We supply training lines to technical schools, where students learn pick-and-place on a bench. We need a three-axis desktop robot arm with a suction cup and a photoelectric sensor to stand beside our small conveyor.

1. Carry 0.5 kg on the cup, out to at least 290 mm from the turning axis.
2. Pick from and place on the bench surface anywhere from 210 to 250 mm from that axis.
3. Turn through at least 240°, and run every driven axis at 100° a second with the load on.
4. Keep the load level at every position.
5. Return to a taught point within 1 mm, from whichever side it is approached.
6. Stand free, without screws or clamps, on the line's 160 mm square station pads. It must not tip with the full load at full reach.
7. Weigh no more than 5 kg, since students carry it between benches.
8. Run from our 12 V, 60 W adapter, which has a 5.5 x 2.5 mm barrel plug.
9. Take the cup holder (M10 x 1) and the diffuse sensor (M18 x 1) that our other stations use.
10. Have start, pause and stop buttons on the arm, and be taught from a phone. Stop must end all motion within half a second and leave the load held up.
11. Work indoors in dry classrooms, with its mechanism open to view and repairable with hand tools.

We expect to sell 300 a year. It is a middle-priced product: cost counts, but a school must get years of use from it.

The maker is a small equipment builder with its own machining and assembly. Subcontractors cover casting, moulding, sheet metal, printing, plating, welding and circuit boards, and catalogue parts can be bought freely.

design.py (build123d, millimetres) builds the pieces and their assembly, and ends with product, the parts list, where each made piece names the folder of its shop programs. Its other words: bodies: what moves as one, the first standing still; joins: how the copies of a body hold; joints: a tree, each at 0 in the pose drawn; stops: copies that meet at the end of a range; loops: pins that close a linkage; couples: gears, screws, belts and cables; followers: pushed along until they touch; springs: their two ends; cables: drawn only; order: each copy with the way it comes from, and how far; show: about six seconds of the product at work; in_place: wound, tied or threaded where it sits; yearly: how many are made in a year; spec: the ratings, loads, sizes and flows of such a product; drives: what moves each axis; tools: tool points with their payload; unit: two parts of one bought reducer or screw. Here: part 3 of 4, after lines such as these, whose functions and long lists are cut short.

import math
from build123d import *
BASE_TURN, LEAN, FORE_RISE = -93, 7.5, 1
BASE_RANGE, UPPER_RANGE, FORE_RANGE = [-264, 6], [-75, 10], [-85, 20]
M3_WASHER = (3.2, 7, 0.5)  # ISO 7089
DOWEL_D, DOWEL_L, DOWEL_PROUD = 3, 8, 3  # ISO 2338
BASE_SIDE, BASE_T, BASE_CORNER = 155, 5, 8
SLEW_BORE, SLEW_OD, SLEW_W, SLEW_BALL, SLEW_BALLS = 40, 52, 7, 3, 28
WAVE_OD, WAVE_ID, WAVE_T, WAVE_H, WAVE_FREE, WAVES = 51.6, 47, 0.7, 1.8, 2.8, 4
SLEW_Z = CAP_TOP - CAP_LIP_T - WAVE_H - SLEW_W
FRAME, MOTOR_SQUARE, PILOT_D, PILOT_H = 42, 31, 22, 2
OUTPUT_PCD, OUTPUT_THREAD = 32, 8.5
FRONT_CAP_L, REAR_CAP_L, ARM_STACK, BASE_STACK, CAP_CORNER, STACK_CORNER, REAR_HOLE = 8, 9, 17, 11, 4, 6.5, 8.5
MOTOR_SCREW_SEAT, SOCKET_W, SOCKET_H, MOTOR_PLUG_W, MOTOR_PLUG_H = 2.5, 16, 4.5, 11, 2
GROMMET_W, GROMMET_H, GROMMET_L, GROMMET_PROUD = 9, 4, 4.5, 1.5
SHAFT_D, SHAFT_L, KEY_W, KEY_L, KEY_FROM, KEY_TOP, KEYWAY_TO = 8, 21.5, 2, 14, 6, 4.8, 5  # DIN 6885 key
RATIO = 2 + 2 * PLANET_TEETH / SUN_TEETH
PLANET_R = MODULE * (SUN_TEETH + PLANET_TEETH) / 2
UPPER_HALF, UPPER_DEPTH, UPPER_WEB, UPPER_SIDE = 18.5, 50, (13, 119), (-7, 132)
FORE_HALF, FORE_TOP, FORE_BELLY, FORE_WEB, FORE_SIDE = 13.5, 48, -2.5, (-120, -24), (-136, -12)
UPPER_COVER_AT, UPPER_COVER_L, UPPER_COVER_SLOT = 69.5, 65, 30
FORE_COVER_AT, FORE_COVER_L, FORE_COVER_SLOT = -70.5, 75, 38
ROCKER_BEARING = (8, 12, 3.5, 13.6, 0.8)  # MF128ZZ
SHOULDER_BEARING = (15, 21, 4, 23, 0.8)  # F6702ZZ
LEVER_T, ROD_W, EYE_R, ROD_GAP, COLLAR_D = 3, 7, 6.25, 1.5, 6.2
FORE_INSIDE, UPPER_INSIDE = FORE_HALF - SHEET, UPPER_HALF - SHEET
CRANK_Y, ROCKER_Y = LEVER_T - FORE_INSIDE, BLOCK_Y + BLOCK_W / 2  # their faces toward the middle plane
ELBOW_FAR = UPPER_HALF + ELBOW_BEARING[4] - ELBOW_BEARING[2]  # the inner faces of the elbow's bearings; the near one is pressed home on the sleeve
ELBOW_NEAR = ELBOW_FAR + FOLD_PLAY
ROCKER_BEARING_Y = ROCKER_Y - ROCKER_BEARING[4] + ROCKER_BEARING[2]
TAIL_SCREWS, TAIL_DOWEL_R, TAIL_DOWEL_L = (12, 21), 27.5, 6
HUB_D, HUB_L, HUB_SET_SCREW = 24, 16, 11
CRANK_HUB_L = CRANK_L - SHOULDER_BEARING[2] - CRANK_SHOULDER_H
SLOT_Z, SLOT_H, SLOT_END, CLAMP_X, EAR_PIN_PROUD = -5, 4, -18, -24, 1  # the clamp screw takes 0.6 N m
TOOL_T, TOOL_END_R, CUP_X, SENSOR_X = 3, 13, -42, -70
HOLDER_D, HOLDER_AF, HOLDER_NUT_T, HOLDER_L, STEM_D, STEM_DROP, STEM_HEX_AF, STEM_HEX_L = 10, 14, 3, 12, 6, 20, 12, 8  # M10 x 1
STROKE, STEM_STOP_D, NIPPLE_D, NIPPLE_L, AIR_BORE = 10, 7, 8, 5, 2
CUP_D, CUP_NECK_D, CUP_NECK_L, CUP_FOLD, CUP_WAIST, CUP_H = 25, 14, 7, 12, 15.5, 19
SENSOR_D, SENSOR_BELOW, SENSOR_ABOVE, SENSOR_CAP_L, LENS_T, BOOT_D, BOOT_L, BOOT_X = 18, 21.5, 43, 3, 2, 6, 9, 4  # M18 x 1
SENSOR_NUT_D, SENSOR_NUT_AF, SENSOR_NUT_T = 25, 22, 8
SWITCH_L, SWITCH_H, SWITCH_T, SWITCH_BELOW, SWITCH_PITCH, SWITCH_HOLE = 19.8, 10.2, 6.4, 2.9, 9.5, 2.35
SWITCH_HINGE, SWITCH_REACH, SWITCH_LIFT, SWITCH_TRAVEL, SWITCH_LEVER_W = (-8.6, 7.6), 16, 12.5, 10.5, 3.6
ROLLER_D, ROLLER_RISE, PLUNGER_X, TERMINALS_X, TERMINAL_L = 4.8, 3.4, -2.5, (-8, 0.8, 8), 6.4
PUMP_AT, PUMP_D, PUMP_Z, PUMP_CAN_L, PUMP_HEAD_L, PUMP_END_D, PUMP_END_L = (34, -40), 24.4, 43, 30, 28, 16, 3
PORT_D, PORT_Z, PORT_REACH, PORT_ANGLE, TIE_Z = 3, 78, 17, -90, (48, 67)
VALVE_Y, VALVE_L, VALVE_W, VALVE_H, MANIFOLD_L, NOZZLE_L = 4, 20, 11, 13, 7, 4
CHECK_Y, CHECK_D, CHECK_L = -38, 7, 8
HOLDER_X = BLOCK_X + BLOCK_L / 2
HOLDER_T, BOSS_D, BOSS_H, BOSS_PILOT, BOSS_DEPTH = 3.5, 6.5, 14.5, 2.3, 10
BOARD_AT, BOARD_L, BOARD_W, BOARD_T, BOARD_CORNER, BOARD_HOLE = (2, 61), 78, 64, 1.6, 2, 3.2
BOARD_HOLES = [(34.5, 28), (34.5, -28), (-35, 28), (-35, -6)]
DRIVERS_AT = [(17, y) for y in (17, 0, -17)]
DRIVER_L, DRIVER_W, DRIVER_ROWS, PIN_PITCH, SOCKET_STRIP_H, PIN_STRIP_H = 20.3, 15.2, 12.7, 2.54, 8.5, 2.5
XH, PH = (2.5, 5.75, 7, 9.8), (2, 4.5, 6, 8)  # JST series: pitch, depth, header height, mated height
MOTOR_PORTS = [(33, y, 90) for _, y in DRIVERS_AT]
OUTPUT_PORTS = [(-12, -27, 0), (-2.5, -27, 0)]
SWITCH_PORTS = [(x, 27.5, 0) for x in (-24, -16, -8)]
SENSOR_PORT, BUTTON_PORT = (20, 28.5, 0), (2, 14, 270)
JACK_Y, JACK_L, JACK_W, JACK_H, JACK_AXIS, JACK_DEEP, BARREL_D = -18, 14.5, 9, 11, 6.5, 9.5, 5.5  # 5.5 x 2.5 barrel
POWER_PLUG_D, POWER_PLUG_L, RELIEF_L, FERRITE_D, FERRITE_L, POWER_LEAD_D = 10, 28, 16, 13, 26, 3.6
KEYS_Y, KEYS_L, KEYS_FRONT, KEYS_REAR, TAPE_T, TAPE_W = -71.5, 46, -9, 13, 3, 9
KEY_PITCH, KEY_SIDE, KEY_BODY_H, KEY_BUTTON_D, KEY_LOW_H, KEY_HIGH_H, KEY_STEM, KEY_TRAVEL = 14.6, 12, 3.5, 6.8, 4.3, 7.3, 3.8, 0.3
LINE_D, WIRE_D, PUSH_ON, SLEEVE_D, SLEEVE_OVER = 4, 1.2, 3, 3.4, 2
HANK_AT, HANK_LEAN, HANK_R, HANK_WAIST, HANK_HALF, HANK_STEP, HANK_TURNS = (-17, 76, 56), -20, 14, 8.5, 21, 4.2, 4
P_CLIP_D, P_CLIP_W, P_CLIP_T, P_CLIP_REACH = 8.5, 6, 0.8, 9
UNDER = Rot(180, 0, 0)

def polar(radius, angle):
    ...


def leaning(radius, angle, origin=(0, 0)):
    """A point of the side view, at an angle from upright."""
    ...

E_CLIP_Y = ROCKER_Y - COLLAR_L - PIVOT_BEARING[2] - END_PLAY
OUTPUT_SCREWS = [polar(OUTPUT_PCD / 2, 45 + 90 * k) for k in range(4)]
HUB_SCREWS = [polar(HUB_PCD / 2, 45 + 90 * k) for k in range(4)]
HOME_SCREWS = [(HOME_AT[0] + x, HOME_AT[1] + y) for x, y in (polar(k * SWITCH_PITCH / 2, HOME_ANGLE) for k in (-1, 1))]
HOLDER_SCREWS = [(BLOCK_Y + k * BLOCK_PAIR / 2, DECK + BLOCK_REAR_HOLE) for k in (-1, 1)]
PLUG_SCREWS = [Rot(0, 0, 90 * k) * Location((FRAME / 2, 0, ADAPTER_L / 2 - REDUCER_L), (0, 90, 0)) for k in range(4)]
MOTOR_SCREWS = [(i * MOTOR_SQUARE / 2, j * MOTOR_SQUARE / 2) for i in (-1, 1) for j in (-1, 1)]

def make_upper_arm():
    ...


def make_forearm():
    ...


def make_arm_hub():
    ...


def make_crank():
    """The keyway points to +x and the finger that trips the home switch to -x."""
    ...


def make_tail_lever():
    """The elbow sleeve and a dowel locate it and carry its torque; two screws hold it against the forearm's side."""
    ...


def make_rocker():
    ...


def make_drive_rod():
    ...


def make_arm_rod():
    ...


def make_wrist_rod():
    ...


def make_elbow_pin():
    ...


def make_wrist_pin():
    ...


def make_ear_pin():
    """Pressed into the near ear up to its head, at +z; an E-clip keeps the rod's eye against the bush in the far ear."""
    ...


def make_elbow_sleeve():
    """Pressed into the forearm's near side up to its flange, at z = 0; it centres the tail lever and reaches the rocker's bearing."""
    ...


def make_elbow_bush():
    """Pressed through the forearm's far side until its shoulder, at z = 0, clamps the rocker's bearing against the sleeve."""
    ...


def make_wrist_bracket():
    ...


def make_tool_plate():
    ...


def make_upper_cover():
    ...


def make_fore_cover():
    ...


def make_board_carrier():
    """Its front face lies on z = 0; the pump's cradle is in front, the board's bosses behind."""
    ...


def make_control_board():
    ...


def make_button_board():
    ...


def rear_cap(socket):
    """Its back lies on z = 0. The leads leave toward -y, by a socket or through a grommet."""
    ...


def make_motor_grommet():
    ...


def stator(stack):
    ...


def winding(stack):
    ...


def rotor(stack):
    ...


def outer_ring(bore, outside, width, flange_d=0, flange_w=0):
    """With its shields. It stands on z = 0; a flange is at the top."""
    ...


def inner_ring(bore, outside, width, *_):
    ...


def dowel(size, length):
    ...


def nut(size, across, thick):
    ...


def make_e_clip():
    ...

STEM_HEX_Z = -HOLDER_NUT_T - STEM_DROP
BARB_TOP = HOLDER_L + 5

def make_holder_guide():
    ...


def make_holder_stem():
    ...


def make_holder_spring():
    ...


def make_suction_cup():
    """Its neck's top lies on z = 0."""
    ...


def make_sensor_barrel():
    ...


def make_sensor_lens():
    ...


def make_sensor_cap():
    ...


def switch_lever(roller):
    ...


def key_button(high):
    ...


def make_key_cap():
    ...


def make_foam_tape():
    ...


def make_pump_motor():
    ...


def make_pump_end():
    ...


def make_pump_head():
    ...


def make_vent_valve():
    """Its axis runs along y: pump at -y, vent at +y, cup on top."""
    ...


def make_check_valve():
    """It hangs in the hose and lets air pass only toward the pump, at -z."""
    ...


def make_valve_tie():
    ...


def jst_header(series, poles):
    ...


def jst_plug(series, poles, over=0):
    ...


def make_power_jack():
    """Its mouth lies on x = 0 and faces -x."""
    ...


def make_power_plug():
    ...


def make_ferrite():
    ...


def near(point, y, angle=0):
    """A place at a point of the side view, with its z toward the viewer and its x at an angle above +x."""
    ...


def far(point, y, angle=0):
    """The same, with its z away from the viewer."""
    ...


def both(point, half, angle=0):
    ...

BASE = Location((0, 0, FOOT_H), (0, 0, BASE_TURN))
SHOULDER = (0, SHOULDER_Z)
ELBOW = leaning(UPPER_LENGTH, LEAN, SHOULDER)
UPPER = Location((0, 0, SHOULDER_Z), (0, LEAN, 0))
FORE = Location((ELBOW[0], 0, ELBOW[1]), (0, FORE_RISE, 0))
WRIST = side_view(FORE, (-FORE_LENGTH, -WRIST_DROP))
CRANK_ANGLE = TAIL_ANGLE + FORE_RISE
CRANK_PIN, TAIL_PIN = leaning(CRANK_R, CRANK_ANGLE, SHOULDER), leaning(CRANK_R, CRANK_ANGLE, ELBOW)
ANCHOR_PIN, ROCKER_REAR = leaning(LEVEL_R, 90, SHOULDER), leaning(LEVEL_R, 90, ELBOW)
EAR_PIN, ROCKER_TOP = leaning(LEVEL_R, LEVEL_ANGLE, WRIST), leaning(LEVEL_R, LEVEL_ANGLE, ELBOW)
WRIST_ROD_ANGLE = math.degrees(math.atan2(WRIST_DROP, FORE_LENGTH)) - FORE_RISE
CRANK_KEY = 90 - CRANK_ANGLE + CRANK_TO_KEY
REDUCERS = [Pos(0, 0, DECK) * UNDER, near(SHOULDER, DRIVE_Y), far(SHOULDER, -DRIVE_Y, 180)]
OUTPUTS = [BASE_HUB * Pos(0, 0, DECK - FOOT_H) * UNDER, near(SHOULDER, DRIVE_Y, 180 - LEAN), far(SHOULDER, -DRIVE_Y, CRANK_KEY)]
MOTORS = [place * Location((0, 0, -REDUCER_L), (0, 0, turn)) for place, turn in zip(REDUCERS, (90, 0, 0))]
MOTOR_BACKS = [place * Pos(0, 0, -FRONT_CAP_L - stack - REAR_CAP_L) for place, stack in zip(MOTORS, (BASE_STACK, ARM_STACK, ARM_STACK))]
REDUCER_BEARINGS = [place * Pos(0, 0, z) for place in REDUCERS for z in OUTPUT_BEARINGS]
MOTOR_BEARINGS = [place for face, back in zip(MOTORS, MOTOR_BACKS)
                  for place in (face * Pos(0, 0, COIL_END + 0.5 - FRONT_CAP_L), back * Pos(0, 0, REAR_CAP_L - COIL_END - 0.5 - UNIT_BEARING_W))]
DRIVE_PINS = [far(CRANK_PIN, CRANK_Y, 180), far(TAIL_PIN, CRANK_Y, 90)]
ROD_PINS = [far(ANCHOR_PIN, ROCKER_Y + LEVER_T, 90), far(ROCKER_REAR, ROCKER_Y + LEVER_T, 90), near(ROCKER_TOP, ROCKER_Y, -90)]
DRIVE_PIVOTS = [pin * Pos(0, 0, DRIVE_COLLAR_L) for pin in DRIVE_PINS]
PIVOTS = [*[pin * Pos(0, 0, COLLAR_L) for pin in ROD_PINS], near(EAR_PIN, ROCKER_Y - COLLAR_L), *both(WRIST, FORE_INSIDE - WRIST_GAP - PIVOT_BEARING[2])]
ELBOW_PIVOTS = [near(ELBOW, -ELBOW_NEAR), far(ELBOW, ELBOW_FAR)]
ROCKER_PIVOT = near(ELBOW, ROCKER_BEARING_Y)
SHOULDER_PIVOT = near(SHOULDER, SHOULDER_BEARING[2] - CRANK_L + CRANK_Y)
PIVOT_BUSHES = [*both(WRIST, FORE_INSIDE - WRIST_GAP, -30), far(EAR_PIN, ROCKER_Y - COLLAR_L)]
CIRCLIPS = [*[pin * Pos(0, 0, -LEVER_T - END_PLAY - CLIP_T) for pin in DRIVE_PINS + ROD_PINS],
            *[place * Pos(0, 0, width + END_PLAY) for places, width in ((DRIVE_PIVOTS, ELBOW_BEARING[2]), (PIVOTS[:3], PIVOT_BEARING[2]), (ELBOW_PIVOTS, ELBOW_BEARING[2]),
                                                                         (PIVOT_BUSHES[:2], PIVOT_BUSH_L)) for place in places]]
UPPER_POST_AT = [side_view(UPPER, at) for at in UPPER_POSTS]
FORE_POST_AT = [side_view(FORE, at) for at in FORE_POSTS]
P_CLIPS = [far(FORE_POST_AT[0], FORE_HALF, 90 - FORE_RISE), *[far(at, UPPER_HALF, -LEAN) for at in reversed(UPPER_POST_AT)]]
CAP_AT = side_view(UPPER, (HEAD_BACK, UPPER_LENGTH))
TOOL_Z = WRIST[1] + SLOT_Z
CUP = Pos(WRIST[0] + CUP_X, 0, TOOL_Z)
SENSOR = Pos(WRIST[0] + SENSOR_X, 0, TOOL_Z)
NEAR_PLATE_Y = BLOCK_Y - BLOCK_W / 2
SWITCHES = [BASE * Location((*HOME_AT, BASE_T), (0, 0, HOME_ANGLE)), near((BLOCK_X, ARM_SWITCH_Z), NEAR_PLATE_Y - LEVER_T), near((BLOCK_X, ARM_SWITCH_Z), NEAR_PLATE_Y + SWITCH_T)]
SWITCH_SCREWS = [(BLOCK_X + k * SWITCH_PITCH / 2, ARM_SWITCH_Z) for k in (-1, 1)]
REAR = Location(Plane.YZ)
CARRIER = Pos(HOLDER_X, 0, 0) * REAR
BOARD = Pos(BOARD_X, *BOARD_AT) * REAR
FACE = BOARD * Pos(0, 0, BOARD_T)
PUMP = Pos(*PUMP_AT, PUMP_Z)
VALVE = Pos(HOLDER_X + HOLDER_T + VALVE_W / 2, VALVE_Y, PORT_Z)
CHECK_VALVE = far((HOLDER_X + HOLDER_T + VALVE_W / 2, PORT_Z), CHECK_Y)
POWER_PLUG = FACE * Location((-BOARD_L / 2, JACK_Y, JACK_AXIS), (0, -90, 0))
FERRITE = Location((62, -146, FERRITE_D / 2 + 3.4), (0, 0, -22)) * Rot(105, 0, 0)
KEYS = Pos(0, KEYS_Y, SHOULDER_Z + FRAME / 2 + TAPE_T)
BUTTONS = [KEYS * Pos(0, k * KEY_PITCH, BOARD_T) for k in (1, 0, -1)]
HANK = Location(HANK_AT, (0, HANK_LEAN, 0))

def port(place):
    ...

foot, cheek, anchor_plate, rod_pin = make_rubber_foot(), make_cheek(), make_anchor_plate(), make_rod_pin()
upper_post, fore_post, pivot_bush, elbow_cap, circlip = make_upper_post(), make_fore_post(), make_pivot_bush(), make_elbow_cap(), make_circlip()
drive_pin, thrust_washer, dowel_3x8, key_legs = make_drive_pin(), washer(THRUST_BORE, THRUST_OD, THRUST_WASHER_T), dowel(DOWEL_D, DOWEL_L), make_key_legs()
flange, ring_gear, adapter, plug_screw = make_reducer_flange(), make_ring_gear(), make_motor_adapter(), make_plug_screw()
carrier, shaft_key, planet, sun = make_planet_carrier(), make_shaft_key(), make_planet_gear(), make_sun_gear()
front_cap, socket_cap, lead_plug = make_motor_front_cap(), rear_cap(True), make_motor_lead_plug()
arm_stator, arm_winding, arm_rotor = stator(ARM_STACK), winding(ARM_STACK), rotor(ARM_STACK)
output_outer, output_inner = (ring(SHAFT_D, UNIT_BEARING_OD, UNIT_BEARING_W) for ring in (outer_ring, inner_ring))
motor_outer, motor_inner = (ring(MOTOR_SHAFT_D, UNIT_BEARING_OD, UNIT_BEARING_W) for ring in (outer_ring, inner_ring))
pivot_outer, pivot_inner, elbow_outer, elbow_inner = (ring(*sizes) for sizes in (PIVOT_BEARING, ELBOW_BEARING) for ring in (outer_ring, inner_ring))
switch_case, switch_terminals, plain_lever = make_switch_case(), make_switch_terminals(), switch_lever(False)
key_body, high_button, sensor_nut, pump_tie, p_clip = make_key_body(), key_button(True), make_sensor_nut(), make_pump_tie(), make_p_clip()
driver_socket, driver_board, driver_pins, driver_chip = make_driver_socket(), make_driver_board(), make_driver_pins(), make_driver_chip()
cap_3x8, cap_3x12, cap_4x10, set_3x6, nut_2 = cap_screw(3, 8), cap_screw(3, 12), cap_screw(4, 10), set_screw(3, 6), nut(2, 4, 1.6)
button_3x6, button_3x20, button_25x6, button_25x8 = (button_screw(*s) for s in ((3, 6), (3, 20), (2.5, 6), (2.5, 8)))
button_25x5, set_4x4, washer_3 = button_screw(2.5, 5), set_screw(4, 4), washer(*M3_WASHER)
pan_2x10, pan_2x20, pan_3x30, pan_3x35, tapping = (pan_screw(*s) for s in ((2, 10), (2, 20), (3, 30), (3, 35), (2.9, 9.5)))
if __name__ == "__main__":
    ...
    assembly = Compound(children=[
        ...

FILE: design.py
        *[OUTPUTS[0] * Pos(*polar(PLANET_R, 120 * k)) * planet for k in range(3)],  # Base planet gear
        REDUCERS[0] * sun,  # Base sun gear-1
        *[place * output_outer for place in REDUCER_BEARINGS[:2]],  # Base output bearing outer ring
        *[place * output_inner for place in REDUCER_BEARINGS[:2]],  # Base output bearing inner ring
        MOTORS[0] * front_cap,  # Base motor front cap-1
        MOTOR_BACKS[0] * rear_cap(False),  # Base motor rear cap-1
        MOTOR_BACKS[0] * make_motor_grommet(),  # Base motor grommet-1
        *[place * motor_outer for place in MOTOR_BEARINGS[:2]],  # Base motor bearing outer ring
        *[place * motor_inner for place in MOTOR_BEARINGS[:2]],  # Base motor bearing inner ring
        MOTORS[0] * stator(BASE_STACK),  # Base motor stator-1
        MOTORS[0] * winding(BASE_STACK),  # Base motor winding-1
        MOTORS[0] * rotor(BASE_STACK),  # Base motor rotor-1
        *[MOTOR_BACKS[0] * Pos(*at, MOTOR_SCREW_SEAT) * UNDER * pan_3x30 for at in MOTOR_SCREWS],  # Base motor screw
        *[place * flange for place in REDUCERS[1:]],  # Reducer flange
        *[place * ring_gear for place in REDUCERS[1:]],  # Ring gear
        *[place * adapter for place in REDUCERS[1:]],  # Motor adapter
        *[place * at * plug_screw for place in REDUCERS[1:] for at in PLUG_SCREWS],  # Plug screw
        *[place * carrier for place in OUTPUTS[1:]],  # Planet carrier
        *[place * shaft_key for place in OUTPUTS[1:]],  # Shaft key
        *[place * Pos(*polar(PLANET_R, 120 * k)) * planet for place in OUTPUTS[1:] for k in range(3)],  # Planet gear
        *[place * sun for place in REDUCERS[1:]],  # Sun gear
        *[place * output_outer for place in REDUCER_BEARINGS[2:]],  # Output bearing outer ring
        *[place * output_inner for place in REDUCER_BEARINGS[2:]],  # Output bearing inner ring
        *[place * front_cap for place in MOTORS[1:]],  # Motor front cap
        *[place * socket_cap for place in MOTOR_BACKS[1:]],  # Motor rear cap
        *[place * lead_plug for place in MOTOR_BACKS[1:]],  # Motor lead plug
        *[place * motor_outer for place in MOTOR_BEARINGS[2:]],  # Motor bearing outer ring
        *[place * motor_inner for place in MOTOR_BEARINGS[2:]],  # Motor bearing inner ring
        *[place * arm_stator for place in MOTORS[1:]],  # Arm motor stator
        *[place * arm_winding for place in MOTORS[1:]],  # Arm motor winding
        *[place * arm_rotor for place in MOTORS[1:]],  # Arm motor rotor
        *[place * Pos(*at, MOTOR_SCREW_SEAT) * UNDER * pan_3x35 for place in MOTOR_BACKS[1:] for at in MOTOR_SCREWS],  # Arm motor screw

        UPPER * make_upper_arm(),  # Upper arm-1
        far(SHOULDER, UPPER_INSIDE - HUB_L, 180 - LEAN) * make_arm_hub(),  # Arm hub-1
        *[far(SHOULDER, UPPER_HALF, -LEAN) * Pos(*at) * button_3x20 for at in HUB_SCREWS],  # Hub screw
        near(SHOULDER, CRANK_Y, CRANK_KEY) * make_crank(),  # Crank-1
        far(SHOULDER, UPPER_INSIDE - HUB_L + HUB_SET_SCREW, 180 - LEAN) * Location((KEY_TOP + 6, 0, 0), (0, 90, 0)) * set_3x6,  # Set screw-1
        near(SHOULDER, CRANK_Y - CRANK_HUB_L / 2, CRANK_KEY) * Location((KEY_TOP + 6, 0, 0), (0, 90, 0)) * set_3x6,  # Set screw-2
        SHOULDER_PIVOT * outer_ring(*SHOULDER_BEARING),  # Shoulder bearing outer ring-1
        SHOULDER_PIVOT * inner_ring(*SHOULDER_BEARING),  # Shoulder bearing inner ring-1
        *[near(at, 0) * upper_post for at in UPPER_POST_AT],  # Upper post
        FORE * make_forearm(),  # Forearm-1
        *[near(at, 0) * fore_post for at in FORE_POST_AT],  # Fore post
        *[near(at, -half) * button_25x6 for posts, half in ((UPPER_POST_AT, UPPER_HALF), (FORE_POST_AT, FORE_HALF)) for at in posts],  # Post screw
        far(FORE_POST_AT[1], FORE_HALF) * button_25x6,  # Post screw-5
        *[place * p_clip for place in P_CLIPS],  # Cable clip
        *[place * Pos(0, 0, 2 * P_CLIP_T) * button_25x8 for place in P_CLIPS],  # Clip screw
        near(ELBOW, CRANK_Y, 90 - CRANK_ANGLE) * make_tail_lever(),  # Tail lever-1
        *[near(leaning(r, CRANK_ANGLE, ELBOW), -FORE_HALF) * button_3x6 for r in TAIL_SCREWS],  # Tail screw
        far(leaning(TAIL_DOWEL_R, CRANK_ANGLE, ELBOW), -FORE_HALF) * dowel(DOWEL_D, TAIL_DOWEL_L),  # Tail dowel-1
        near(ELBOW, ROCKER_Y + LEVER_T) * make_rocker(),  # Rocker-1
        ROCKER_PIVOT * outer_ring(*ROCKER_BEARING),  # Rocker bearing outer ring-1
        ROCKER_PIVOT * inner_ring(*ROCKER_BEARING),  # Rocker bearing inner ring-1
        far(CRANK_PIN, CRANK_Y + ROD_GAP, 90 - LEAN) * make_drive_rod(),  # Drive rod-1
        *[place * drive_pin for place in DRIVE_PINS],  # Drive pin
        *[place * elbow_outer for place in DRIVE_PIVOTS],  # Drive rod bearing outer ring
        *[place * elbow_inner for place in DRIVE_PIVOTS],  # Drive rod bearing inner ring
        far(ANCHOR_PIN, ROCKER_Y + LEVER_T + ROD_GAP, 90 - LEAN) * make_arm_rod(),  # Arm rod-1
        near(EAR_PIN, ROCKER_Y - ROD_GAP, WRIST_ROD_ANGLE) * make_wrist_rod(),  # Wrist rod-1
        *[place * rod_pin for place in ROD_PINS],  # Rod pin
        *[place * pivot_outer for place in PIVOTS],  # Pivot bearing outer ring
        *[place * pivot_inner for place in PIVOTS],  # Pivot bearing inner ring
        *[place * elbow_outer for place in ELBOW_PIVOTS],  # Elbow bearing outer ring
        *[place * elbow_inner for place in ELBOW_PIVOTS],  # Elbow bearing inner ring
        near(ELBOW, (ELBOW_FAR - ELBOW_NEAR) / 2) * make_elbow_pin(),  # Elbow pin-1
        far(ELBOW, -FORE_HALF) * make_elbow_sleeve(),  # Elbow sleeve-1
        far(ELBOW, ROCKER_BEARING_Y) * make_elbow_bush(),  # Elbow bush-1
        near(WRIST, 0) * make_wrist_pin(),  # Wrist pin-1
        near(EAR_PIN, 0) * make_ear_pin(),  # Ear pin-1
        near(EAR_PIN, E_CLIP_Y) * make_e_clip(),  # E-clip-1
        *[place * pivot_bush for place in PIVOT_BUSHES],  # Pivot bush
        *[place * circlip for place in CIRCLIPS],  # Circlip
        *[place * elbow_cap for place in both(CAP_AT, UPPER_HALF, -LEAN)],  # Elbow cap
        UPPER * Location((UPPER_DEPTH, 0, UPPER_COVER_AT), (0, 0, -90)) * make_upper_cover(),  # Upper cover-1
        FORE * Pos(FORE_COVER_AT, 0, FORE_TOP) * REAR * make_fore_cover(),  # Fore cover-1

        near(WRIST, 0) * make_wrist_bracket(),  # Wrist bracket-1
        Pos(WRIST[0], 0, TOOL_Z) * make_tool_plate(),  # Tool plate-1
        Pos(WRIST[0] + CLAMP_X, 0, TOOL_Z + TOOL_T + 12) * cap_3x12,  # Tool screw-1
        CUP * make_holder_guide(),  # Cup holder guide-1
        CUP * make_holder_stem(),  # Cup holder stem-1
        CUP * Pos(0, 0, STEM_HEX_Z) * make_holder_spring(),  # Cup holder spring-1
        CUP * Pos(0, 0, TOOL_T) * nut(HOLDER_D, HOLDER_AF, HOLDER_NUT_T),  # Cup holder nut-1
        CUP * Pos(0, 0, STEM_HEX_Z - STEM_HEX_L) * make_suction_cup(),  # Suction cup-1
        SENSOR * make_sensor_barrel(),  # Sensor barrel-1
        SENSOR * make_sensor_lens(),  # Sensor lens-1
        SENSOR * make_sensor_cap(),  # Sensor cap-1
        *[SENSOR * place * sensor_nut for place in (Pos(0, 0, TOOL_T), UNDER)],  # Sensor nut

        SWITCHES[0] * switch_case,  # Base switch case-1
        SWITCHES[0] * switch_lever(True),  # Base switch lever-1
        SWITCHES[0] * switch_terminals,  # Base switch terminals-1
        *[BASE * Pos(*at, BASE_T + SWITCH_T) * pan_2x10 for at in HOME_SCREWS],  # Base switch screw
        *[place * switch_case for place in SWITCHES[1:]],  # Arm switch case
        *[place * plain_lever for place in SWITCHES[1:]],  # Arm switch lever
        *[place * switch_terminals for place in SWITCHES[1:]],  # Arm switch terminals
        *[far(at, NEAR_PLATE_Y + SWITCH_T) * pan_2x20 for at in SWITCH_SCREWS],  # Arm switch screw
        *[near(at, NEAR_PLATE_Y - LEVER_T - SWITCH_T) * nut_2 for at in SWITCH_SCREWS],  # Arm switch nut

        CARRIER * make_board_carrier(),  # Board carrier-1
        *[CARRIER * Pos(*at, HOLDER_T) * washer_3 for at in HOLDER_SCREWS],  # Carrier washer
        *[CARRIER * Pos(*at, HOLDER_T + M3_WASHER[2]) * cap_3x8 for at in HOLDER_SCREWS],  # Carrier screw
        PUMP * make_pump_motor(),  # Pump motor-1
        PUMP * make_pump_end(),  # Pump end cap-1
        PUMP * make_pump_head(),  # Pump head-1
        *[Pos(*PUMP_AT, z) * pump_tie for z in TIE_Z],  # Pump tie
        VALVE * make_vent_valve(),  # Vent valve-1
        CHECK_VALVE * make_check_valve(),  # Check valve-1
        near((HOLDER_X + HOLDER_T, PORT_Z), VALVE_Y) * make_valve_tie(),  # Valve tie-1
        BOARD * make_control_board(),  # Control board-1
        *[FACE * Pos(*at) * tapping for at in BOARD_HOLES],  # Board screw
        *[FACE * Pos(x, y + k * DRIVER_ROWS / 2) * driver_socket for x, y in DRIVERS_AT for k in (-1, 1)],  # Driver socket
        *[FACE * Pos(*at) * driver_board for at in DRIVERS_AT],  # Stepper driver
        *[FACE * Pos(*at) * driver_pins for at in DRIVERS_AT],  # Stepper driver pins
        *[FACE * Pos(*at) * driver_chip for at in DRIVERS_AT],  # Stepper driver chip
        *[port(place) * jst_header(XH, 4) for place in MOTOR_PORTS],  # Motor header
        *[port(place) * jst_plug(XH, 4) for place in MOTOR_PORTS],  # Motor plug
        *[port(place) * jst_header(XH, 2) for place in OUTPUT_PORTS],  # Output header
        *[port(place) * jst_plug(XH, 2) for place in OUTPUT_PORTS],  # Output plug
        *[port(place) * jst_header(PH, 2) for place in SWITCH_PORTS],  # Switch header
        *[port(place) * jst_plug(PH, 2) for place in SWITCH_PORTS],  # Switch plug
        port(SENSOR_PORT) * jst_header(PH, 3),  # Sensor header-1
        port(SENSOR_PORT) * jst_plug(PH, 3),  # Sensor plug-1
        port(BUTTON_PORT) * jst_header(PH, 6),  # Ribbon header-1
        port(BUTTON_PORT) * jst_plug(PH, 6),  # Ribbon plug-1
        FACE * Pos(-BOARD_L / 2, JACK_Y) * make_power_jack(),  # Power jack-1
        POWER_PLUG * make_power_plug(),  # Power plug-1
        FERRITE * make_ferrite(),  # Ferrite bead-1
        KEYS * Pos(0, 0, -TAPE_T) * make_foam_tape(),  # Foam tape-1
        KEYS * make_button_board(),  # Button board-1
        *[place * key_body for place in BUTTONS[:2]],  # Tall button body
        *[place * key_legs for place in BUTTONS[:2]],  # Tall button legs
        *[place * high_button for place in BUTTONS[:2]],  # Tall button stem
        BUTTONS[1] * make_key_cap(),  # Button cap-1
        BUTTONS[2] * key_body,  # Low button body-1
        BUTTONS[2] * key_legs,  # Low button legs-1
        BUTTONS[2] * key_button(False),  # Low button stem-1
    ])


# ---------------------------------------------------------------- product
X, Y, Z = [1, 0, 0], [0, 1, 0], [0, 0, 1]
FRONT, NEAR, DOWN = [-1, 0, 0], [0, -1, 0], [0, 0, -1]
SILVER, ZINC, BLACK = "anodised aluminium", "zinc steel", "black plastic"
ARM_DRIVE = "geared stepper motor with 10:1 planetary reducer, 2.64 N m holding, NEMA 17 x 34, 1.8 deg, 0.84 A, with socket"
BASE_DRIVE = "geared stepper motor with 10:1 planetary reducer, backlash at most 5 arcmin, 1.7 N m holding, NEMA 17 x 28, 1.8 deg, 0.84 A, with leads"
THRUST = "needle thrust bearing AXK 4060 with two AS 4060 washers, 40 x 60 x 5"
SLEW = "thin section bearing 40 x 52 x 7, radial, 3.4 kN"
ROLLER_SWITCH = "subminiature microswitch with lever, roller, 20 x 10, 5 A, solder"
PLAIN_SWITCH = "subminiature microswitch with lever, 20 x 10, 5 A, solder"
CUP_HOLDER = "sprung suction cup holder M10 x 1, stroke 10"
PHOTO_SWITCH = "diffuse photoelectric sensor M18 x 1, NPN, 6 to 36 V, 20 mA"
VACUUM_PUMP = "diaphragm vacuum pump 370, 12 V 3 W, -35 kPa"
DRIVER = "A4988 stepper driver module, 8 to 35 V, 1 A rms, 2 A peak"
TALL_BUTTON = "12 mm tactile push button with a square stem, 12 V 50 mA"
LOW_BUTTON = "12 mm tactile push button, flat, 12 V 50 mA"


def made(name, material, finish, **more):
    return {name: {"folder": name.lower().replace(" ", "_"), "material": material, "finish": finish, **more}}


def bought(sold_as, material, finish, grams, **more):
    return {"bought": sold_as, "material": material, "finish": finish, "grams": grams, **more}


def bearing(name, sold_as, grams):
    return {f"{name} {ring} ring": bought(sold_as, "bearing steel", "steel", share * grams) for ring, share in (("outer", 0.6), ("inner", 0.4))}


def thread(male, size, pitch, start, end):
    return {"male": male, "d": size, "pitch": pitch, "from": list(start), "to": list(end)}


def copies(name, *numbers):
    return [f"{name}-{n}" for n in numbers]


def each(name, last, first=1):
    return copies(name, *range(first, last + 1))


def ones(*names):
    return [f"{name}-1" for name in names]


def rings(name, n):
    return [f"{name} outer ring-{n}", f"{name} inner ring-{n}"]


def xyz(place, *point):
    return [round(v, 3) for v in (place * Pos(*point)).position]


def way(place, *direction):
    return [round(v, 5) for v in (place * Pos(*direction)).position - place.position]


def drive_piece(base, name):
    """The base's drive is a unit of its own, with a short motor."""
    return f"Base {name.removeprefix('Arm ').lower()}" if base else name

def drive_pieces(base, sold_as, stator_grams, winding_grams, rotor_grams, screw_grams):
    pieces = {
        "Reducer flange": bought(sold_as, "aluminium", "aluminium", 32, threads=[thread(False, 4, 0.7, (*at, 0), (*at, -OUTPUT_THREAD)) for at in OUTPUT_SCREWS]),
        "Ring gear": bought(sold_as, "steel", "black paint", 74),
        "Motor adapter": bought(sold_as, "aluminium", "black paint", 33),
        "Plug screw": bought(sold_as, "steel", ZINC, 0.7),
        "Planet carrier": bought(sold_as, "steel", "steel", 31),
        "Shaft key": bought(sold_as, "steel", "steel", 0.4),
        "Planet gear": bought(sold_as, "steel", "steel", 10),
        "Sun gear": bought(sold_as, "steel", "steel", 8),
        **bearing("Output bearing", sold_as, 4),
        "Motor front cap": bought(sold_as, "aluminium", "black paint", 27),
        "Motor rear cap": bought(sold_as, "aluminium", "black paint", 29),
        **({"Motor grommet": bought(sold_as, "PA6", BLACK, 0.2)} if base else {"Motor lead plug": bought(sold_as, "PA6", "white plastic", 0.4)}),
        **bearing("Motor bearing", sold_as, 5),
        "Arm motor stator": bought(sold_as, "electrical steel", "#202124 paint", stator_grams),
        "Arm motor winding": bought(sold_as, "copper", "copper", winding_grams),
        "Arm motor rotor": bought(sold_as, "steel", "steel", rotor_grams),
        "Arm motor screw": bought(sold_as, "steel", ZINC, screw_grams)}
    return {drive_piece(base, name): piece for name, piece in pieces.items()}


def drive_parts(n):
    """The copies of drive n: those that stand on the turret, those on its output and those on its rotor."""
    base, k = n == 1, max(1, n - 1)
    fixed = {"Reducer flange": 1, "Ring gear": 1, "Motor adapter": 1, "Motor front cap": 1, "Motor rear cap": 1, "Motor grommet" if base else "Motor lead plug": 1,
             "Arm motor stator": 1, "Arm motor winding": 1, "Arm motor screw": 4, "Plug screw": 4, "Output bearing outer ring": 2, "Motor bearing outer ring": 2}
    output = {"Planet carrier": 1, "Shaft key": 1, "Output bearing inner ring": 2, "Planet gear": 3}
    turning = {"Sun gear": 1, "Arm motor rotor": 1, "Motor bearing inner ring": 2}
    return [[copy for name, count in parts.items() for copy in each(drive_piece(base, name), count * k, count * (k - 1) + 1)] for parts in (fixed, output, turning)]


def hinge(name, on, moves, point, **more):
    return {"name": name, "type": "hinge", "on": on, "moves": moves, "at": [point[0], 0, point[1]], "axis": Y, **more}


def put(names, direction=None, travel=40):
    return {"put": [names] if isinstance(names, str) else names, **({"from": direction, "travel": travel} if direction else {})}


def put_by(names, *path):
    return {"put": [names] if isinstance(names, str) else names, "path": [list(move) for move in path]}


def group(name, *steps):
    return {"group": name, "steps": list(steps)}


def cable(d, finish, start, *runs, end):
    """A line that leaves along start and arrives along end; each run is a body and its points."""
    points = [(body, Vector(*point)) for body, *run in runs for point in run]
    ways = [Vector(*start), *[(b - a) / (b - a).length ** 2 + (c - b) / (c - b).length ** 2 for (_, a), (_, b), (_, c) in zip(points, points[1:], points[2:])], Vector(*end)]
    return {"d": d, "finish": finish, "through": [[body, [round(v, 2) for v in at], [round(v, 3) for v in along.normalized()]] for (body, at), along in zip(points, ways)]}


def poles(place, series, count):
    """Where the wires enter a plug on the control board."""
    return [xyz(port(place), (k - (count - 1) / 2) * series[0], 0, series[3]) for k in range(count)]


def wires(colours, starts, start, route, ends, body="turret"):
    """Wires side by side from their terminals to a plug. The route is (body, point, the way in which they lie abreast)."""
    lines = []
    for k, (colour, first, last) in enumerate(zip(colours, starts, ends)):
        aside = (k - (len(colours) - 1) / 2) * WIRE_D
        runs = [(on, Vector(*point) + Vector(*abreast).normalized() * aside) for on, point, abreast in route]
        lines.append(cable(WIRE_D, f"{colour} plastic", start, (body, first), *runs, ("turret", last), end=FRONT))
    return lines


def motor_wires(n, colours, route, socket):
    back = MOTOR_BACKS[n - 1]
    proud, height = (GROMMET_PROUD, REAR_CAP_L - GROMMET_H / 2) if n == 1 else (SOCKET_H + MOTOR_PLUG_H, REAR_CAP_L / 2)
    starts = [xyz(back, (k - 1.5) * PH[0], -FRAME / 2 - proud, height) for k in range(4)]
    starts.sort(key=lambda at: Vector(*at).dot(Vector(*route[0][1])))
    return wires(colours, starts, way(back, 0, -1, 0), [("turret", *leg) for leg in route], poles(MOTOR_PORTS[socket], XH, 4))


def switch_wires(n, route, body="turret"):
    starts = [xyz(SWITCHES[n - 1], x, -SWITCH_BELOW - TERMINAL_L, SWITCH_T / 2) for x in TERMINALS_X[:2]]
    return wires(("white", "black"), starts, way(SWITCHES[n - 1], 0, -1, 0), route, poles(SWITCH_PORTS[n - 1], PH, 2), body)


def through_clip(n, aside):
    """Two points of a line that passes clip n, from the tool toward the turret."""
    ends = [xyz(P_CLIPS[n - 1], P_CLIP_REACH, k * (P_CLIP_W / 2 + 1), P_CLIP_T + P_CLIP_D / 2 + aside) for k in (-1, 1)]
    return sorted(ends, key=lambda at: at[0] if n == 1 else -at[2])


def hank_point(phase, x, z):
    """The hank's turns lie side by side, and every other one hangs a little lower."""
    return xyz(HANK, x, (phase - HANK_TURNS / 2) * HANK_STEP, z + 2 * math.cos(math.pi * phase) + phase - 3.5)


HANK_QUARTER = [(x, z - HANK_HALF) for x, z in (polar(HANK_R, -angle) for angle in (90, 135, 180))]
HANK_SIDE = [*HANK_QUARTER, (-HANK_WAIST, 0), *[(x, -z) for x, z in HANK_QUARTER[:0:-1]]]
HANK_TURN = HANK_SIDE + [(-x, -z) for x, z in HANK_SIDE]
HANK_POINTS = [hank_point(turn + k / len(HANK_TURN), *at) for turn in range(HANK_TURNS) for k, at in enumerate(HANK_TURN)]
TWIST_TIE = [xyz(HANK, x, y, -3) for x, y in ((-22, -18), (-11, -10), (0, -11), (11, -8), (11, 9), (0, 11), (-11, 8), (-14, -4), (-24, -8))]
VALVE_TOP = xyz(VALVE, 0, (VALVE_L + MANIFOLD_L) / 2, VALVE_H / 2 + NOZZLE_L - PUSH_ON)
SENSOR_POLES = poles(SENSOR_PORT, PH, 3)
LEVER_PINS = [*each("Drive pin", 2), *each("Rod pin", 3)]
AXES = (("base", "base"), ("shoulder", "upper arm"), ("forearm", "crank"))

product = {
    "name": "Three-axis desktop robot arm",
    "yearly": 300,
    "pieces": {
        **{name: piece for key in ("Base plate", "Bearing seat", "Bearing cap", "Turret floor", "Anchor plate") for name, piece in made(key, "mild steel S235", ZINC).items()},
        **{name: piece for key in ("Base hub", "Turret spigot") for name, piece in made(key, "free-cutting steel 11SMnPb30", ZINC).items()},
        **made("Torque arm", "stainless steel 304", "stainless steel"),
        **{name: piece for key in ("Cheek", "Anchor block", "Arm hub", "Crank", "Tail lever", "Rocker", "Drive rod", "Arm rod", "Wrist rod", "Wrist bracket", "Tool plate")
           for name, piece in made(key, "aluminium 6061-T6", SILVER).items()},
        **made("Upper arm", "aluminium 6061-T4", SILVER),
        **made("Forearm", "aluminium 6061-T4", SILVER),
        **{name: piece for key in ("Upper post", "Fore post", "Drive pin", "Rod pin", "Elbow pin", "Wrist pin", "Ear pin", "Pivot bush")
           for name, piece in made(key, "stainless steel 303", "stainless steel").items()},
        **made("Elbow sleeve", "brass C360", "brass"),
        **made("Elbow bush", "brass C360", "brass"),
        **{name: piece for key in ("Upper cover", "Fore cover", "Elbow cap", "Board carrier") for name, piece in made(key, "PA12", BLACK).items()},
        **made("Control board", "FR4", "#14602f plastic"),
        **made("Button board", "FR4", "white plastic"),

        **drive_pieces(True, BASE_DRIVE, 66, 20, 35, 1.9),
        **drive_pieces(False, ARM_DRIVE, 100, 27, 48, 2.2),

        "Turret bearing outer ring": bought(SLEW, "bearing steel", "ground steel", 15.1),
        "Turret bearing inner ring": bought(SLEW, "bearing steel", "ground steel", 13.3),
        "Turret bearing balls": bought(SLEW, "steel balls in a brass cage", "brass", 3.5),
        "Thrust washer": bought(THRUST, "bearing steel", "ground steel", 12),
        "Thrust cage": bought(THRUST, "bearing steel", "steel", 16),
        "Wave spring": bought(f"wave spring washer for a 52 bearing, {WAVE_OD} x {WAVE_ID} x {WAVE_T}, free height {WAVE_FREE}, 160 N at {WAVE_H}", "spring steel", "bright steel", 2,
                              flexible=True),
        **bearing("Shoulder bearing", "flanged ball bearing F6702ZZ 15 x 21 x 4", 4),
        **bearing("Elbow bearing", "flanged ball bearing F695ZZ 5 x 13 x 4", 2.5),
        **bearing("Drive rod bearing", "flanged ball bearing F695ZZ 5 x 13 x 4", 2.5),
        **bearing("Rocker bearing", "flanged ball bearing MF128ZZ 8 x 12 x 3.5", 1.1),
        **bearing("Pivot bearing", "flanged ball bearing MF95ZZ 5 x 9 x 3", 0.75),
        "Circlip": bought("shaft circlip DIN 471 5 x 0.6, groove 4.8 x 0.7", "spring steel", "blackened spring steel", 0.09, flexible=True),
        "E-clip": {"bought": "DIN6799 4", "finish": "blackened steel"},
        "Rubber foot": bought("rubber foot 20 x 10 for an M3 screw", "rubber", "black rubber", 3),
        **{name: {"bought": size, "finish": "stainless steel"} for name, size in {
            "Foot screw": "ISO4762 M3x8", "Base hub screw": "ISO7380 M3x6", "Ring screw": "ISO4762 M3x12", "Spigot screw": "ISO10642 M4x30",
            "Base set screw": "ISO4026 M4x4", "Torque arm screw": "ISO7380 M2.5x5", "Base stop pin": "ISO2338 4x16", "Crank stop pin": "ISO2338 3x8",
            "Floor dowel": "ISO2338 3x8", "Anchor dowel": "ISO2338 3x8", "Tail dowel": "ISO2338 3x6",
            "Striker screw": "ISO4762 M3x16", "Striker nut": "ISO4035 M3", "Cheek screw": "ISO4762 M4x10", "Reducer screw": "ISO10642 M4x10",
            "Block screw": "ISO10642 M3x12", "Anchor screw": "ISO4762 M3x8", "Hub screw": "ISO7380 M3x20", "Set screw": "ISO4026 M3x6",
            "Post screw": "ISO7380 M2.5x6", "Clip screw": "ISO7380 M2.5x8", "Tail screw": "ISO7380 M3x6", "Tool screw": "ISO4762 M3x12",
            "Base switch screw": "ISO7045 M2x10", "Arm switch screw": "ISO7045 M2x20", "Arm switch nut": "ISO4032 M2",
            "Carrier screw": "ISO4762 M3x8", "Carrier washer": "ISO7089 M3", "Board screw": "TAPPING 2.9x9.5"}.items()},

        "Cup holder guide": bought(CUP_HOLDER, "brass", "nickel", 8, threads=[thread(True, HOLDER_D, 1, (0, 0, HOLDER_L), (0, 0, 0))]),
        "Cup holder stem": bought(CUP_HOLDER, "brass", "nickel", 20),
        "Cup holder spring": bought(CUP_HOLDER, "stainless steel 304", "stainless steel", 0.6, flexible=True),
        "Cup holder nut": bought("panel nut M10 x 1, 14 across flats", "brass", "nickel", 2.3, threads=[thread(False, HOLDER_D, 1, (0, 0, 0), (0, 0, HOLDER_NUT_T))]),
        "Suction cup": bought("bellows suction cup 25, silicone", "silicone", "#e2dce0 rubber", 2.1),
        "Sensor barrel": bought(PHOTO_SWITCH, "ABS", "#17a589 plastic", 24, threads=[thread(True, SENSOR_D, 1, (0, 0, -SENSOR_BELOW), (0, 0, SENSOR_ABOVE / 2))]),
        "Sensor lens": bought(PHOTO_SWITCH, "acrylic", "#5a1238 plastic", 0.6),
        "Sensor cap": bought(PHOTO_SWITCH, "ABS", BLACK, 1.2),
        "Sensor nut": bought("plastic sensor nut M18 x 1", "PA6", BLACK, 1.8, threads=[thread(False, SENSOR_D, 1, (0, 0, 0), (0, 0, SENSOR_NUT_T))]),

        **{f"{where} switch {part}": bought(sold_as, *data) for where, sold_as in (("Base", ROLLER_SWITCH), ("Arm", PLAIN_SWITCH)) for part, data in (
            ("case", ("pbt", BLACK, 1.3)), ("lever", ("stainless steel 301", "stainless steel", 0.2)), ("terminals", ("brass", "silver-plated", 0.28)))},
        "Pump motor": bought(VACUUM_PUMP, "steel", "zinc steel", 46),
        "Pump end cap": bought(VACUUM_PUMP, "PA6", BLACK, 1.5),
        "Pump head": bought(VACUUM_PUMP, "ABS", "#ecebe4 plastic", 14),
        "Vent valve": bought("miniature 3/2 solenoid air valve, 12 V 1.5 W, vents only under current", "steel", "black paint", 14),
        "Check valve": bought("miniature in-line check valve, 3 mm nozzles, opens below 1 kPa", "ABS", BLACK, 0.5),
        "Pump tie": bought("cable tie 2.5 x 160, nylon, 80 N", "pa66", "natural white nylon", 0.35, flexible=True),
        "Valve tie": bought("cable tie 2.5 x 100, nylon, 80 N", "pa66", "natural white nylon", 0.25, flexible=True),
        "Cable clip": bought("nylon P-clip 8.5 mm, 6 wide, M2.5", "pa6", "natural white nylon", 0.3, flexible=True),
        "Driver socket": bought("pin socket 2.54, 1 x 8", "PBT", BLACK, 0.6),
        "Stepper driver": bought(DRIVER, "FR4", "#b5222a plastic", 1),
        "Stepper driver pins": bought(DRIVER, "brass", "tin", 0.9),
        "Stepper driver chip": bought(DRIVER, "epoxy", BLACK, 0.2),
        **{f"{name} {part}": bought(f"JST {series} {part}, {count} poles, {amps} A", "PA6", "white plastic", 0.1 * count) for part in ("header", "plug")
           for name, series, count, amps in (("Motor", "XH", 4, 3), ("Output", "XH", 2, 3), ("Switch", "PH", 2, 2), ("Sensor", "PH", 3, 2), ("Ribbon", "PH", 6, 2))},
        "Power jack": bought("DC barrel socket 5.5 x 2.5, 5 A", "PBT", BLACK, 1.5),
        "Power plug": bought("DC barrel plug 5.5 x 2.5 on the lead of the 12 V 5 A adapter", "PVC", BLACK, 6),
        "Ferrite bead": bought("moulded ferrite bead on the adapter's lead", "ferrite", BLACK, 11),
        "Foam tape": bought("double-sided foam tape, 3 thick", "foam", "grey foam", 0.2),
        "Tall button body": bought(TALL_BUTTON, "pa6", BLACK, 0.8),
        "Tall button legs": bought(TALL_BUTTON, "brass", "tin", 0.05),
        "Tall button stem": bought(TALL_BUTTON, "pom", "orange plastic", 0.12),
        "Low button body": bought(LOW_BUTTON, "pa6", BLACK, 0.8),
        "Low button legs": bought(LOW_BUTTON, "brass", "tin", 0.05),
        "Low button stem": bought(LOW_BUTTON, "pom", BLACK, 0.08),
        "Button cap": bought("square cap for a 12 x 12 tactile switch", "PC", "#ecd640 plastic", 0.45),
    },
    # The planets ride with their carriers and the turret bearings' balls and needles stand with the base; their own turning is left out
    "bodies": {
        "base": ones("Base plate"),
        "turret": [
            *ones("Turret floor", "Turret spigot", "Crank stop pin", "Turret bearing inner ring", "Striker screw", "Striker nut", "Anchor block", "Board carrier", "Pump motor",
                  "Pump end cap", "Pump head", "Vent valve", "Check valve", "Valve tie", "Control board", "Sensor header", "Sensor plug", "Ribbon header", "Ribbon plug", "Power jack",
                  "Power plug", "Ferrite bead", "Foam tape", "Button board", "Low button body", "Low button legs"),
            *[copy for name, count in {
                "Spigot screw": 4, "Cheek": 2, "Cheek screw": 4, "Reducer screw": 8, "Block screw": 2, "Anchor plate": 2, "Anchor screw": 4, "Arm switch case": 2,
                "Arm switch terminals": 2, "Arm switch screw": 2, "Arm switch nut": 2, "Carrier screw": 2, "Carrier washer": 2, "Pump tie": 2, "Board screw": 4, "Driver socket": 6,
                "Stepper driver": 3, "Stepper driver pins": 3, "Stepper driver chip": 3, "Motor header": 3, "Motor plug": 3, "Output header": 2, "Output plug": 2,
                "Switch header": 3, "Switch plug": 3, "Tall button body": 2, "Tall button legs": 2, "Floor dowel": 6, "Anchor dowel": 4}.items() for copy in each(name, count)],
            *[copy for n in (1, 2, 3) for copy in drive_parts(n)[0]], "Thrust washer-2", "Rod pin-1", "Pivot bearing inner ring-1", *copies("Circlip", 3, 8)],
        "upper arm": [*ones("Upper arm", "Arm hub", "Set screw", "Shoulder bearing outer ring", "Upper cover"), *each("Hub screw", 4), *each("Upper post", 2), *each("Post screw", 2),
                      *copies("Cable clip", 2, 3), *copies("Clip screw", 2, 3), *each("Elbow bearing outer ring", 2), *each("Elbow cap", 2), *drive_parts(2)[1]],
        "crank": [*ones("Crank", "Shoulder bearing inner ring", "Drive pin", "Drive rod bearing inner ring"), "Set screw-2", *copies("Circlip", 1, 6), *drive_parts(3)[1]],
        "drive rod": ["Drive rod-1", *each("Drive rod bearing outer ring", 2)],
        "forearm": [*ones("Forearm", "Tail lever", "Tail dowel", "Elbow pin", "Elbow sleeve", "Elbow bush", "Rocker bearing inner ring", "Wrist pin", "Fore cover", "Cable clip",
                          "Clip screw"), *each("Fore post", 2), *each("Post screw", 5, 3), *each("Tail screw", 2), *each("Pivot bush", 2), "Drive pin-2", "Drive rod bearing inner ring-2",
                    *copies("Pivot bearing inner ring", 5, 6), *each("Elbow bearing inner ring", 2), *copies("Circlip", 2, 7, 11, 12, 13, 14)],
        "level rod": ["Arm rod-1", *copies("Pivot bearing outer ring", 1, 2)],
        "rocker": ["Rocker-1", "Rocker bearing outer ring-1", *copies("Rod pin", 2, 3), *copies("Pivot bearing inner ring", 2, 3), *copies("Circlip", 4, 5, 9, 10)],
        "wrist rod": ["Wrist rod-1", *copies("Pivot bearing outer ring", 3, 4)],
        "wrist": [*ones("Wrist bracket", "Tool plate", "Tool screw", "Ear pin", "E-clip", "Cup holder guide", "Cup holder spring", "Cup holder nut", "Sensor barrel", "Sensor lens",
                        "Sensor cap"), *each("Sensor nut", 2), "Pivot bush-3", "Pivot bearing inner ring-4", *copies("Pivot bearing outer ring", 5, 6)],
        "cup": ones("Cup holder stem", "Suction cup"),
        **{f"{axis} rotor": drive_parts(n)[2] for n, (axis, _) in enumerate(AXES, 1)},
        "base switch": ["Base switch lever-1"], "shoulder switch": ["Arm switch lever-1"], "forearm switch": ["Arm switch lever-2"],
        "start button": ["Tall button stem-1"], "pause button": ["Tall button stem-2", "Button cap-1"], "stop button": ["Low button stem-1"],
    },
    # Screws in metal, set screws too, go in with removable threadlocker, and the flanged bearings with retaining compound.
    "joins": [
        *[[pin, lever, "press"] for pin, lever in zip(LEVER_PINS, ("Crank-1", "Tail lever-1", "Anchor plate-2", "Rocker-1", "Rocker-1"))],
        *[[f"Pivot bearing outer ring-{n}", seat, "press"] for n, seat in enumerate((s for s in ("Arm rod-1", "Wrist rod-1", "Wrist bracket-1") for _ in range(2)), 1)],
        *[[copy, seat, "press"] for seat, pressed in {
            "Upper arm-1": [*each("Elbow bearing outer ring", 2), "Shoulder bearing outer ring-1"], "Crank-1": ["Shoulder bearing inner ring-1"],
            "Drive rod-1": each("Drive rod bearing outer ring", 2), "Rocker-1": ["Rocker bearing outer ring-1"],
            "Forearm-1": [*ones("Elbow sleeve", "Elbow bush", "Tail dowel"), *each("Pivot bush", 2)], "Wrist bracket-1": ["Ear pin-1", "Pivot bush-3"],
            "Turret spigot-1": ["Turret bearing inner ring-1"], "Bearing cap-1": ["Base stop pin-1"], "Turret floor-1": each("Floor dowel", 6),
            "Anchor block-1": each("Anchor dowel", 4), "Anchor plate-1": ["Crank stop pin-1"]}.items() for copy in pressed],
        ["E-clip-1", "Ear pin-1", "snap"],
        *[[f"Circlip-{n}", pin, "snap"] for n, pin in enumerate((*LEVER_PINS, *LEVER_PINS, "Elbow pin-1", "Elbow pin-1", "Wrist pin-1", "Wrist pin-1"), 1)],
        ["Upper cover-1", "Upper arm-1", "snap"], ["Fore cover-1", "Forearm-1", "snap"],
        *[[cap, "Upper arm-1", "glue"] for cap in each("Elbow cap", 2)],  # transfer tape, which peels off to reach the elbow pin
        ["Suction cup-1", "Cup holder stem-1", "snap"], ["Button cap-1", "Tall button stem-2", "press"],
        *[[tie, held, "tie"] for tie in each("Pump tie", 2) for held in ones("Pump motor", "Board carrier")], *[["Valve tie-1", held, "tie"] for held in ones("Vent valve", "Board carrier")],
        ["Foam tape-1", "Motor rear cap-2", "glue"], ["Foam tape-1", "Button board-1", "glue"],
        *[[body, "Button board-1", "solder"] for body in (*each("Tall button body", 2), "Low button body-1")],
        *[[part, "Control board-1", "solder"] for part in (*each("Driver socket", 6), "Power jack-1")],
        # Plugs and driver modules are held by sprung contacts and pull out by hand
        ["Power plug-1", "Power jack-1", "press"],
        *[[f"Stepper driver pins-{(n + 1) // 2}", f"Driver socket-{n}", "press"] for n in range(1, 7)],
        *[join for name, count in (("Motor", 3), ("Output", 2), ("Switch", 3), ("Sensor", 1), ("Ribbon", 1)) for n in range(1, count + 1)
          for join in ([f"{name} header-{n}", "Control board-1", "solder"], [f"{name} plug-{n}", f"{name} header-{n}", "press"])],
    ],
    "joints": [
        {"name": "base", "type": "hinge", "on": "base", "moves": "turret", "at": [0, 0, SLEW_Z + SLEW_W / 2], "axis": Z, "range": BASE_RANGE},
        hinge("shoulder", "turret", "upper arm", SHOULDER, range=UPPER_RANGE),
        # The controller keeps the crank 16 degrees or more behind the upper arm, so the forearm drops fully only as the upper arm leans forward.
        hinge("forearm", "turret", "crank", SHOULDER, range=FORE_RANGE, after={"shoulder": -70}),
        hinge("elbow", "upper arm", "forearm", ELBOW),
        hinge("crank pin", "crank", "drive rod", CRANK_PIN),
        hinge("anchor pin", "turret", "level rod", ANCHOR_PIN),
        hinge("rocker", "forearm", "rocker", ELBOW),
        hinge("rocker pin", "rocker", "wrist rod", ROCKER_TOP),
        hinge("wrist", "forearm", "wrist", WRIST),
        {"name": "cup stroke", "type": "slide", "on": "wrist", "moves": "cup", "at": xyz(CUP, 0, 0, 0), "axis": Z, "range": [0, STROKE]},
        *[{"name": f"{axis} rotor", "type": "hinge", "on": "turret", "moves": f"{axis} rotor", "at": xyz(place, 0, 0, -FRONT_CAP_L), "axis": along}
          for (axis, _), place, along in zip(AXES, MOTORS, (Z, Y, Y))],
        *[{"name": f"{axis} switch", "type": "hinge", "on": on, "moves": f"{axis} switch", "at": xyz(place, *SWITCH_HINGE, SWITCH_T / 2), "axis": way(place, 0, 0, -1),
           "range": [0, SWITCH_TRAVEL]} for (axis, _), place, on in zip(AXES, SWITCHES, ("base", "turret", "turret"))],
        *[{"name": f"{name} button", "type": "slide", "on": "turret", "moves": f"{name} button", "at": xyz(place, 0, 0, KEY_LOW_H), "axis": DOWN, "range": [0, KEY_TRAVEL]}
          for name, place in zip(("start", "pause", "stop"), BUTTONS)],
    ],
    "stops": [*[{"joint": "cup stroke", "at": at, "between": ["Cup holder stem-1", "Cup holder guide-1"]} for at in (0, STROKE)],
              *[{"joint": "base", "at": at, "between": ["Turret floor-1", "Base stop pin-1"]} for at in BASE_RANGE],
              {"joint": "shoulder", "at": UPPER_RANGE[1], "between": ["Upper arm-1", "Anchor plate-2"]},
              {"joint": "forearm", "at": FORE_RANGE[1], "between": ["Crank-1", "Crank stop pin-1"]}],
    "loops": [{"between": list(pair), "at": [at[0], 0, at[1]], "axis": Y}
              for pair, at in ((("drive rod", "forearm"), TAIL_PIN), (("level rod", "rocker"), ROCKER_REAR), (("wrist rod", "wrist"), EAR_PIN))],
    "couples": [{"follows": f"{axis} rotor", "drive": axis, "ratio": sense * RATIO, "between": [drive_parts(n)[2][0], drive_parts(n)[1][-1]], "unit": True}
                for n, ((axis, _), sense) in enumerate(zip(AXES, (-1, 1, 1)), 1)],
    "followers": [{"joint": f"{axis} switch", "between": pair, "toward": -1} for (axis, _), pair in zip(AXES, (
        ["Base switch lever-1", "Striker screw-1"], ["Arm switch lever-1", "Upper arm-1"], ["Arm switch lever-2", "Crank-1"]))],
    "springs": [{"copy": "Cup holder spring-1", "from": ["wrist", xyz(CUP, 0, 0, -HOLDER_NUT_T)], "to": ["cup", xyz(CUP, 0, 0, STEM_HEX_Z)]}],
    "drives": [{"joint": "base", "by": ["Base motor stator-1", "Base motor rotor-1"], "rated": 1.2, "peak": 1.7, "speed": 120, "brake": False},
               {"joint": "shoulder", "by": ["Arm motor stator-1", "Arm motor rotor-1"], "rated": 1.6, "peak": 2.64, "speed": 120, "brake": False},
               {"joint": "forearm", "by": ["Arm motor stator-2", "Arm motor rotor-2"], "rated": 1.6, "peak": 2.64, "speed": 120, "brake": False}],
    "tools": [{"on": "Suction cup-1", "at": xyz(CUP, 0, 0, STEM_HEX_Z - STEM_HEX_L - CUP_H), "payload_kg": 0.5}],
    # Rails   12 V, 5 A       external adapter, barrel plug, 4 A fuse and a reverse-polarity diode on the control board
    #         12 V motor rail, 3 A   from 12 V through a P-channel switch; the slide switch cuts it, and the arm then sinks
    #         3.3 V, 0.5 A    step-down converter, for the controller, the WiFi module and the drivers' logic
    # Loads   base, shoulder and forearm motors, 0.84 A rms a phase (1.2 A peak at sixteenth steps): one A4988 each, four wires to a JST XH plug
    #         pump, 0.25 A, and vent valve, 0.13 A: low-side transistors with flyback diodes, two wires each to a JST XH plug
    #         three home switches: pulled-up inputs, two wires each to a JST PH plug
    #         start, pause and stop buttons: six-wire ribbon to a JST PH plug
    # Stop    The button, a broken ribbon or switching on clears a latch, which only the start button sets. The controller brakes at once, and after 0.3 s
    #         gates cut the step lines of all three drives, whatever the firmware does. The motors keep their current, so arm and load stay up.
    #         The steppers run open-loop: there are no encoders, brakes or fans.
    "cables": [
        cable(LINE_D, "#9a9a98 rubber", Z,
              ("wrist", xyz(SENSOR, BOOT_X, 0, SENSOR_ABOVE + SENSOR_CAP_L + BOOT_L), (-205, 2, 312), (-193, 19, 326)),
              ("forearm", (-176, 42, 314), (-156, 58, 293), (-118, 64, 275), (-74, 50, 269), (-46, 28, 264), *through_clip(1, 2.1)),
              ("upper arm", (-2, 31, 267), (19, 46, 257), (28, 35, 232), *through_clip(2, 2.1), *through_clip(3, 2.1)),
              ("turret", (22, 34, 148), (40, 60, 148), (62, 80, 130), (66, 88, 96), (54, 78, 56), (28, 68, 28), *HANK_POINTS, (14, 82, 22), (32, 75, 29), (48, 60, 50), (74, 52, 82), (98, 52, 89), (111, 37, 90), (97, 22, 90),
               (Vector(*SENSOR_POLES[1]) + Vector(6, 0, 0))), end=FRONT),
        *[cable(WIRE_D, f"{colour} plastic", FRONT, ("turret", Vector(*SENSOR_POLES[1]) + Vector(6, 0, 0), pole), end=FRONT) for colour, pole in zip(("brown", "black", "blue"), SENSOR_POLES)],
        cable(LINE_D, "#d6d0d4 rubber", Z,
              ("cup", xyz(CUP, 0, 0, BARB_TOP - PUSH_ON), (-185, 0, 276)), ("wrist", (-196, 5, 298), (-195, 20, 311)),
              ("forearm", (-176, 32, 309), (-150, 39, 300), (-114, 42, 286), (-70, 28, 270), (-46, 18, 264), *through_clip(1, -2.1)),
              ("upper arm", (-4, 24, 264), (13, 39, 254), (23, 30, 231), *through_clip(2, -2.1), *through_clip(3, -2.1)),
              ("turret", (23, 26, 146), (40, 44, 141), (60, 55, 134), (74, 43, 124), (66, 24, 116), (57, 18, 100), VALVE_TOP), end=DOWN),
        cable(LINE_D, "#d6d0d4 rubber", [*polar(1, PORT_ANGLE), 0],
              ("turret", xyz(PUMP, *polar(PORT_REACH - PUSH_ON, PORT_ANGLE), PORT_Z - PUMP_Z), (37.4, -65.1, 78), (45.5, -68.5, 78), (53.6, -65.1, 78), (57, -57, 78),
               xyz(CHECK_VALVE, 0, 0, PUSH_ON - CHECK_L / 2 - NOZZLE_L)), end=Y),
        cable(LINE_D, "#d6d0d4 rubber", Y,
              ("turret", xyz(CHECK_VALVE, 0, 0, CHECK_L / 2 + NOZZLE_L - PUSH_ON), xyz(VALVE, 0, PUSH_ON - VALVE_L / 2 - NOZZLE_L, 0)), end=Y),
        cable(WIRE_D, BLACK, way(HANK, 1, 1, 0), ("turret", *TWIST_TIE), end=way(HANK, -1, 0, 0)),
        # The adapter's lead lies loose on the bench and trails the turret; only its end is drawn
        cable(POWER_LEAD_D, "black rubber", NEAR, ("turret", xyz(POWER_PLUG, 0, 0, POWER_PLUG_L + RELIEF_L), (73, -102, 39),
               (70, -122, 22), xyz(FERRITE, 0, 0, -FERRITE_L / 2), xyz(FERRITE, 0, 0, FERRITE_L / 2), (54, -180, 3), (70, -205, 2), (105, -215, 2)), end=X),
        *motor_wires(1, ("black", "green", "red", "blue"), [((38, 0.5, 91.5), Y), ((54, 2, 97), Y), ((74, 14, 101), Y), ((92, 30, 84), (0, 1, 1)), ((90, 35, 64), Z)], 1),
        *motor_wires(2, ("black", "green", "#18808c", "blue"), [((2, 86, 80), X), ((16, 66, 78), (0, 1, 1)), ((50, 54, 76), Z), ((80, 48, 78), Z), ((88, 39, 78), Z)], 0),
        *motor_wires(3, ("black", "#6b4a7a", "white", "#303060"),
                     [((2, -88, 78), X), ((9, -74, 58), X), ((24, -60, 35), X), ((48, -48, 30), (1, 1, 0)), ((57, -14, 28), X), ((58, 16, 28), X), ((64, 37, 26), (1, 0, 1)), ((78, 48, 36), Z), ((88, 40, 44), Z)], 2),
        *switch_wires(1, [("base", (-30, -46, 17), X), ("base", (-1, -66, 16.5), (1, 1, 0)), ("base", (31, -93, 16.5), (1, 1, 0)), ("base", (50, -102, 17), Y),
                          ("base", (76, -88, 20), (-1, 1, 0)), ("turret", (90, -68, 40), FRONT), ("turret", (98, -50, 66), FRONT), ("turret", (94, -28, 92), (-1, 1, 0)),
                          ("turret", (84, -22, 92), Y)], "base"),
        *[line for n, y in ((2, -18), (3, -9)) for line in switch_wires(n, [
            ("turret", (39, y, 71), (1, 0, 1)), ("turret", (49, y, 65), Y), ("turret", (60, y, 70), Y), ("turret", (61, y, 88), Y), ("turret", (68, y + 3, 100), Y), ("turret", (83, y + 4, 97), Y)])],
        *[cable(SLEEVE_D, BLACK, way(switch, 0, -1, 0), (body, *[xyz(switch, x, -SWITCH_BELOW - along, SWITCH_T / 2) for along in (0, TERMINAL_L + SLEEVE_OVER)]), end=way(switch, 0, -1, 0))
          for switch, body in zip(SWITCHES, ("base", "turret", "turret")) for x in TERMINALS_X[:2]],  # shrink sleeves over the soldered terminals
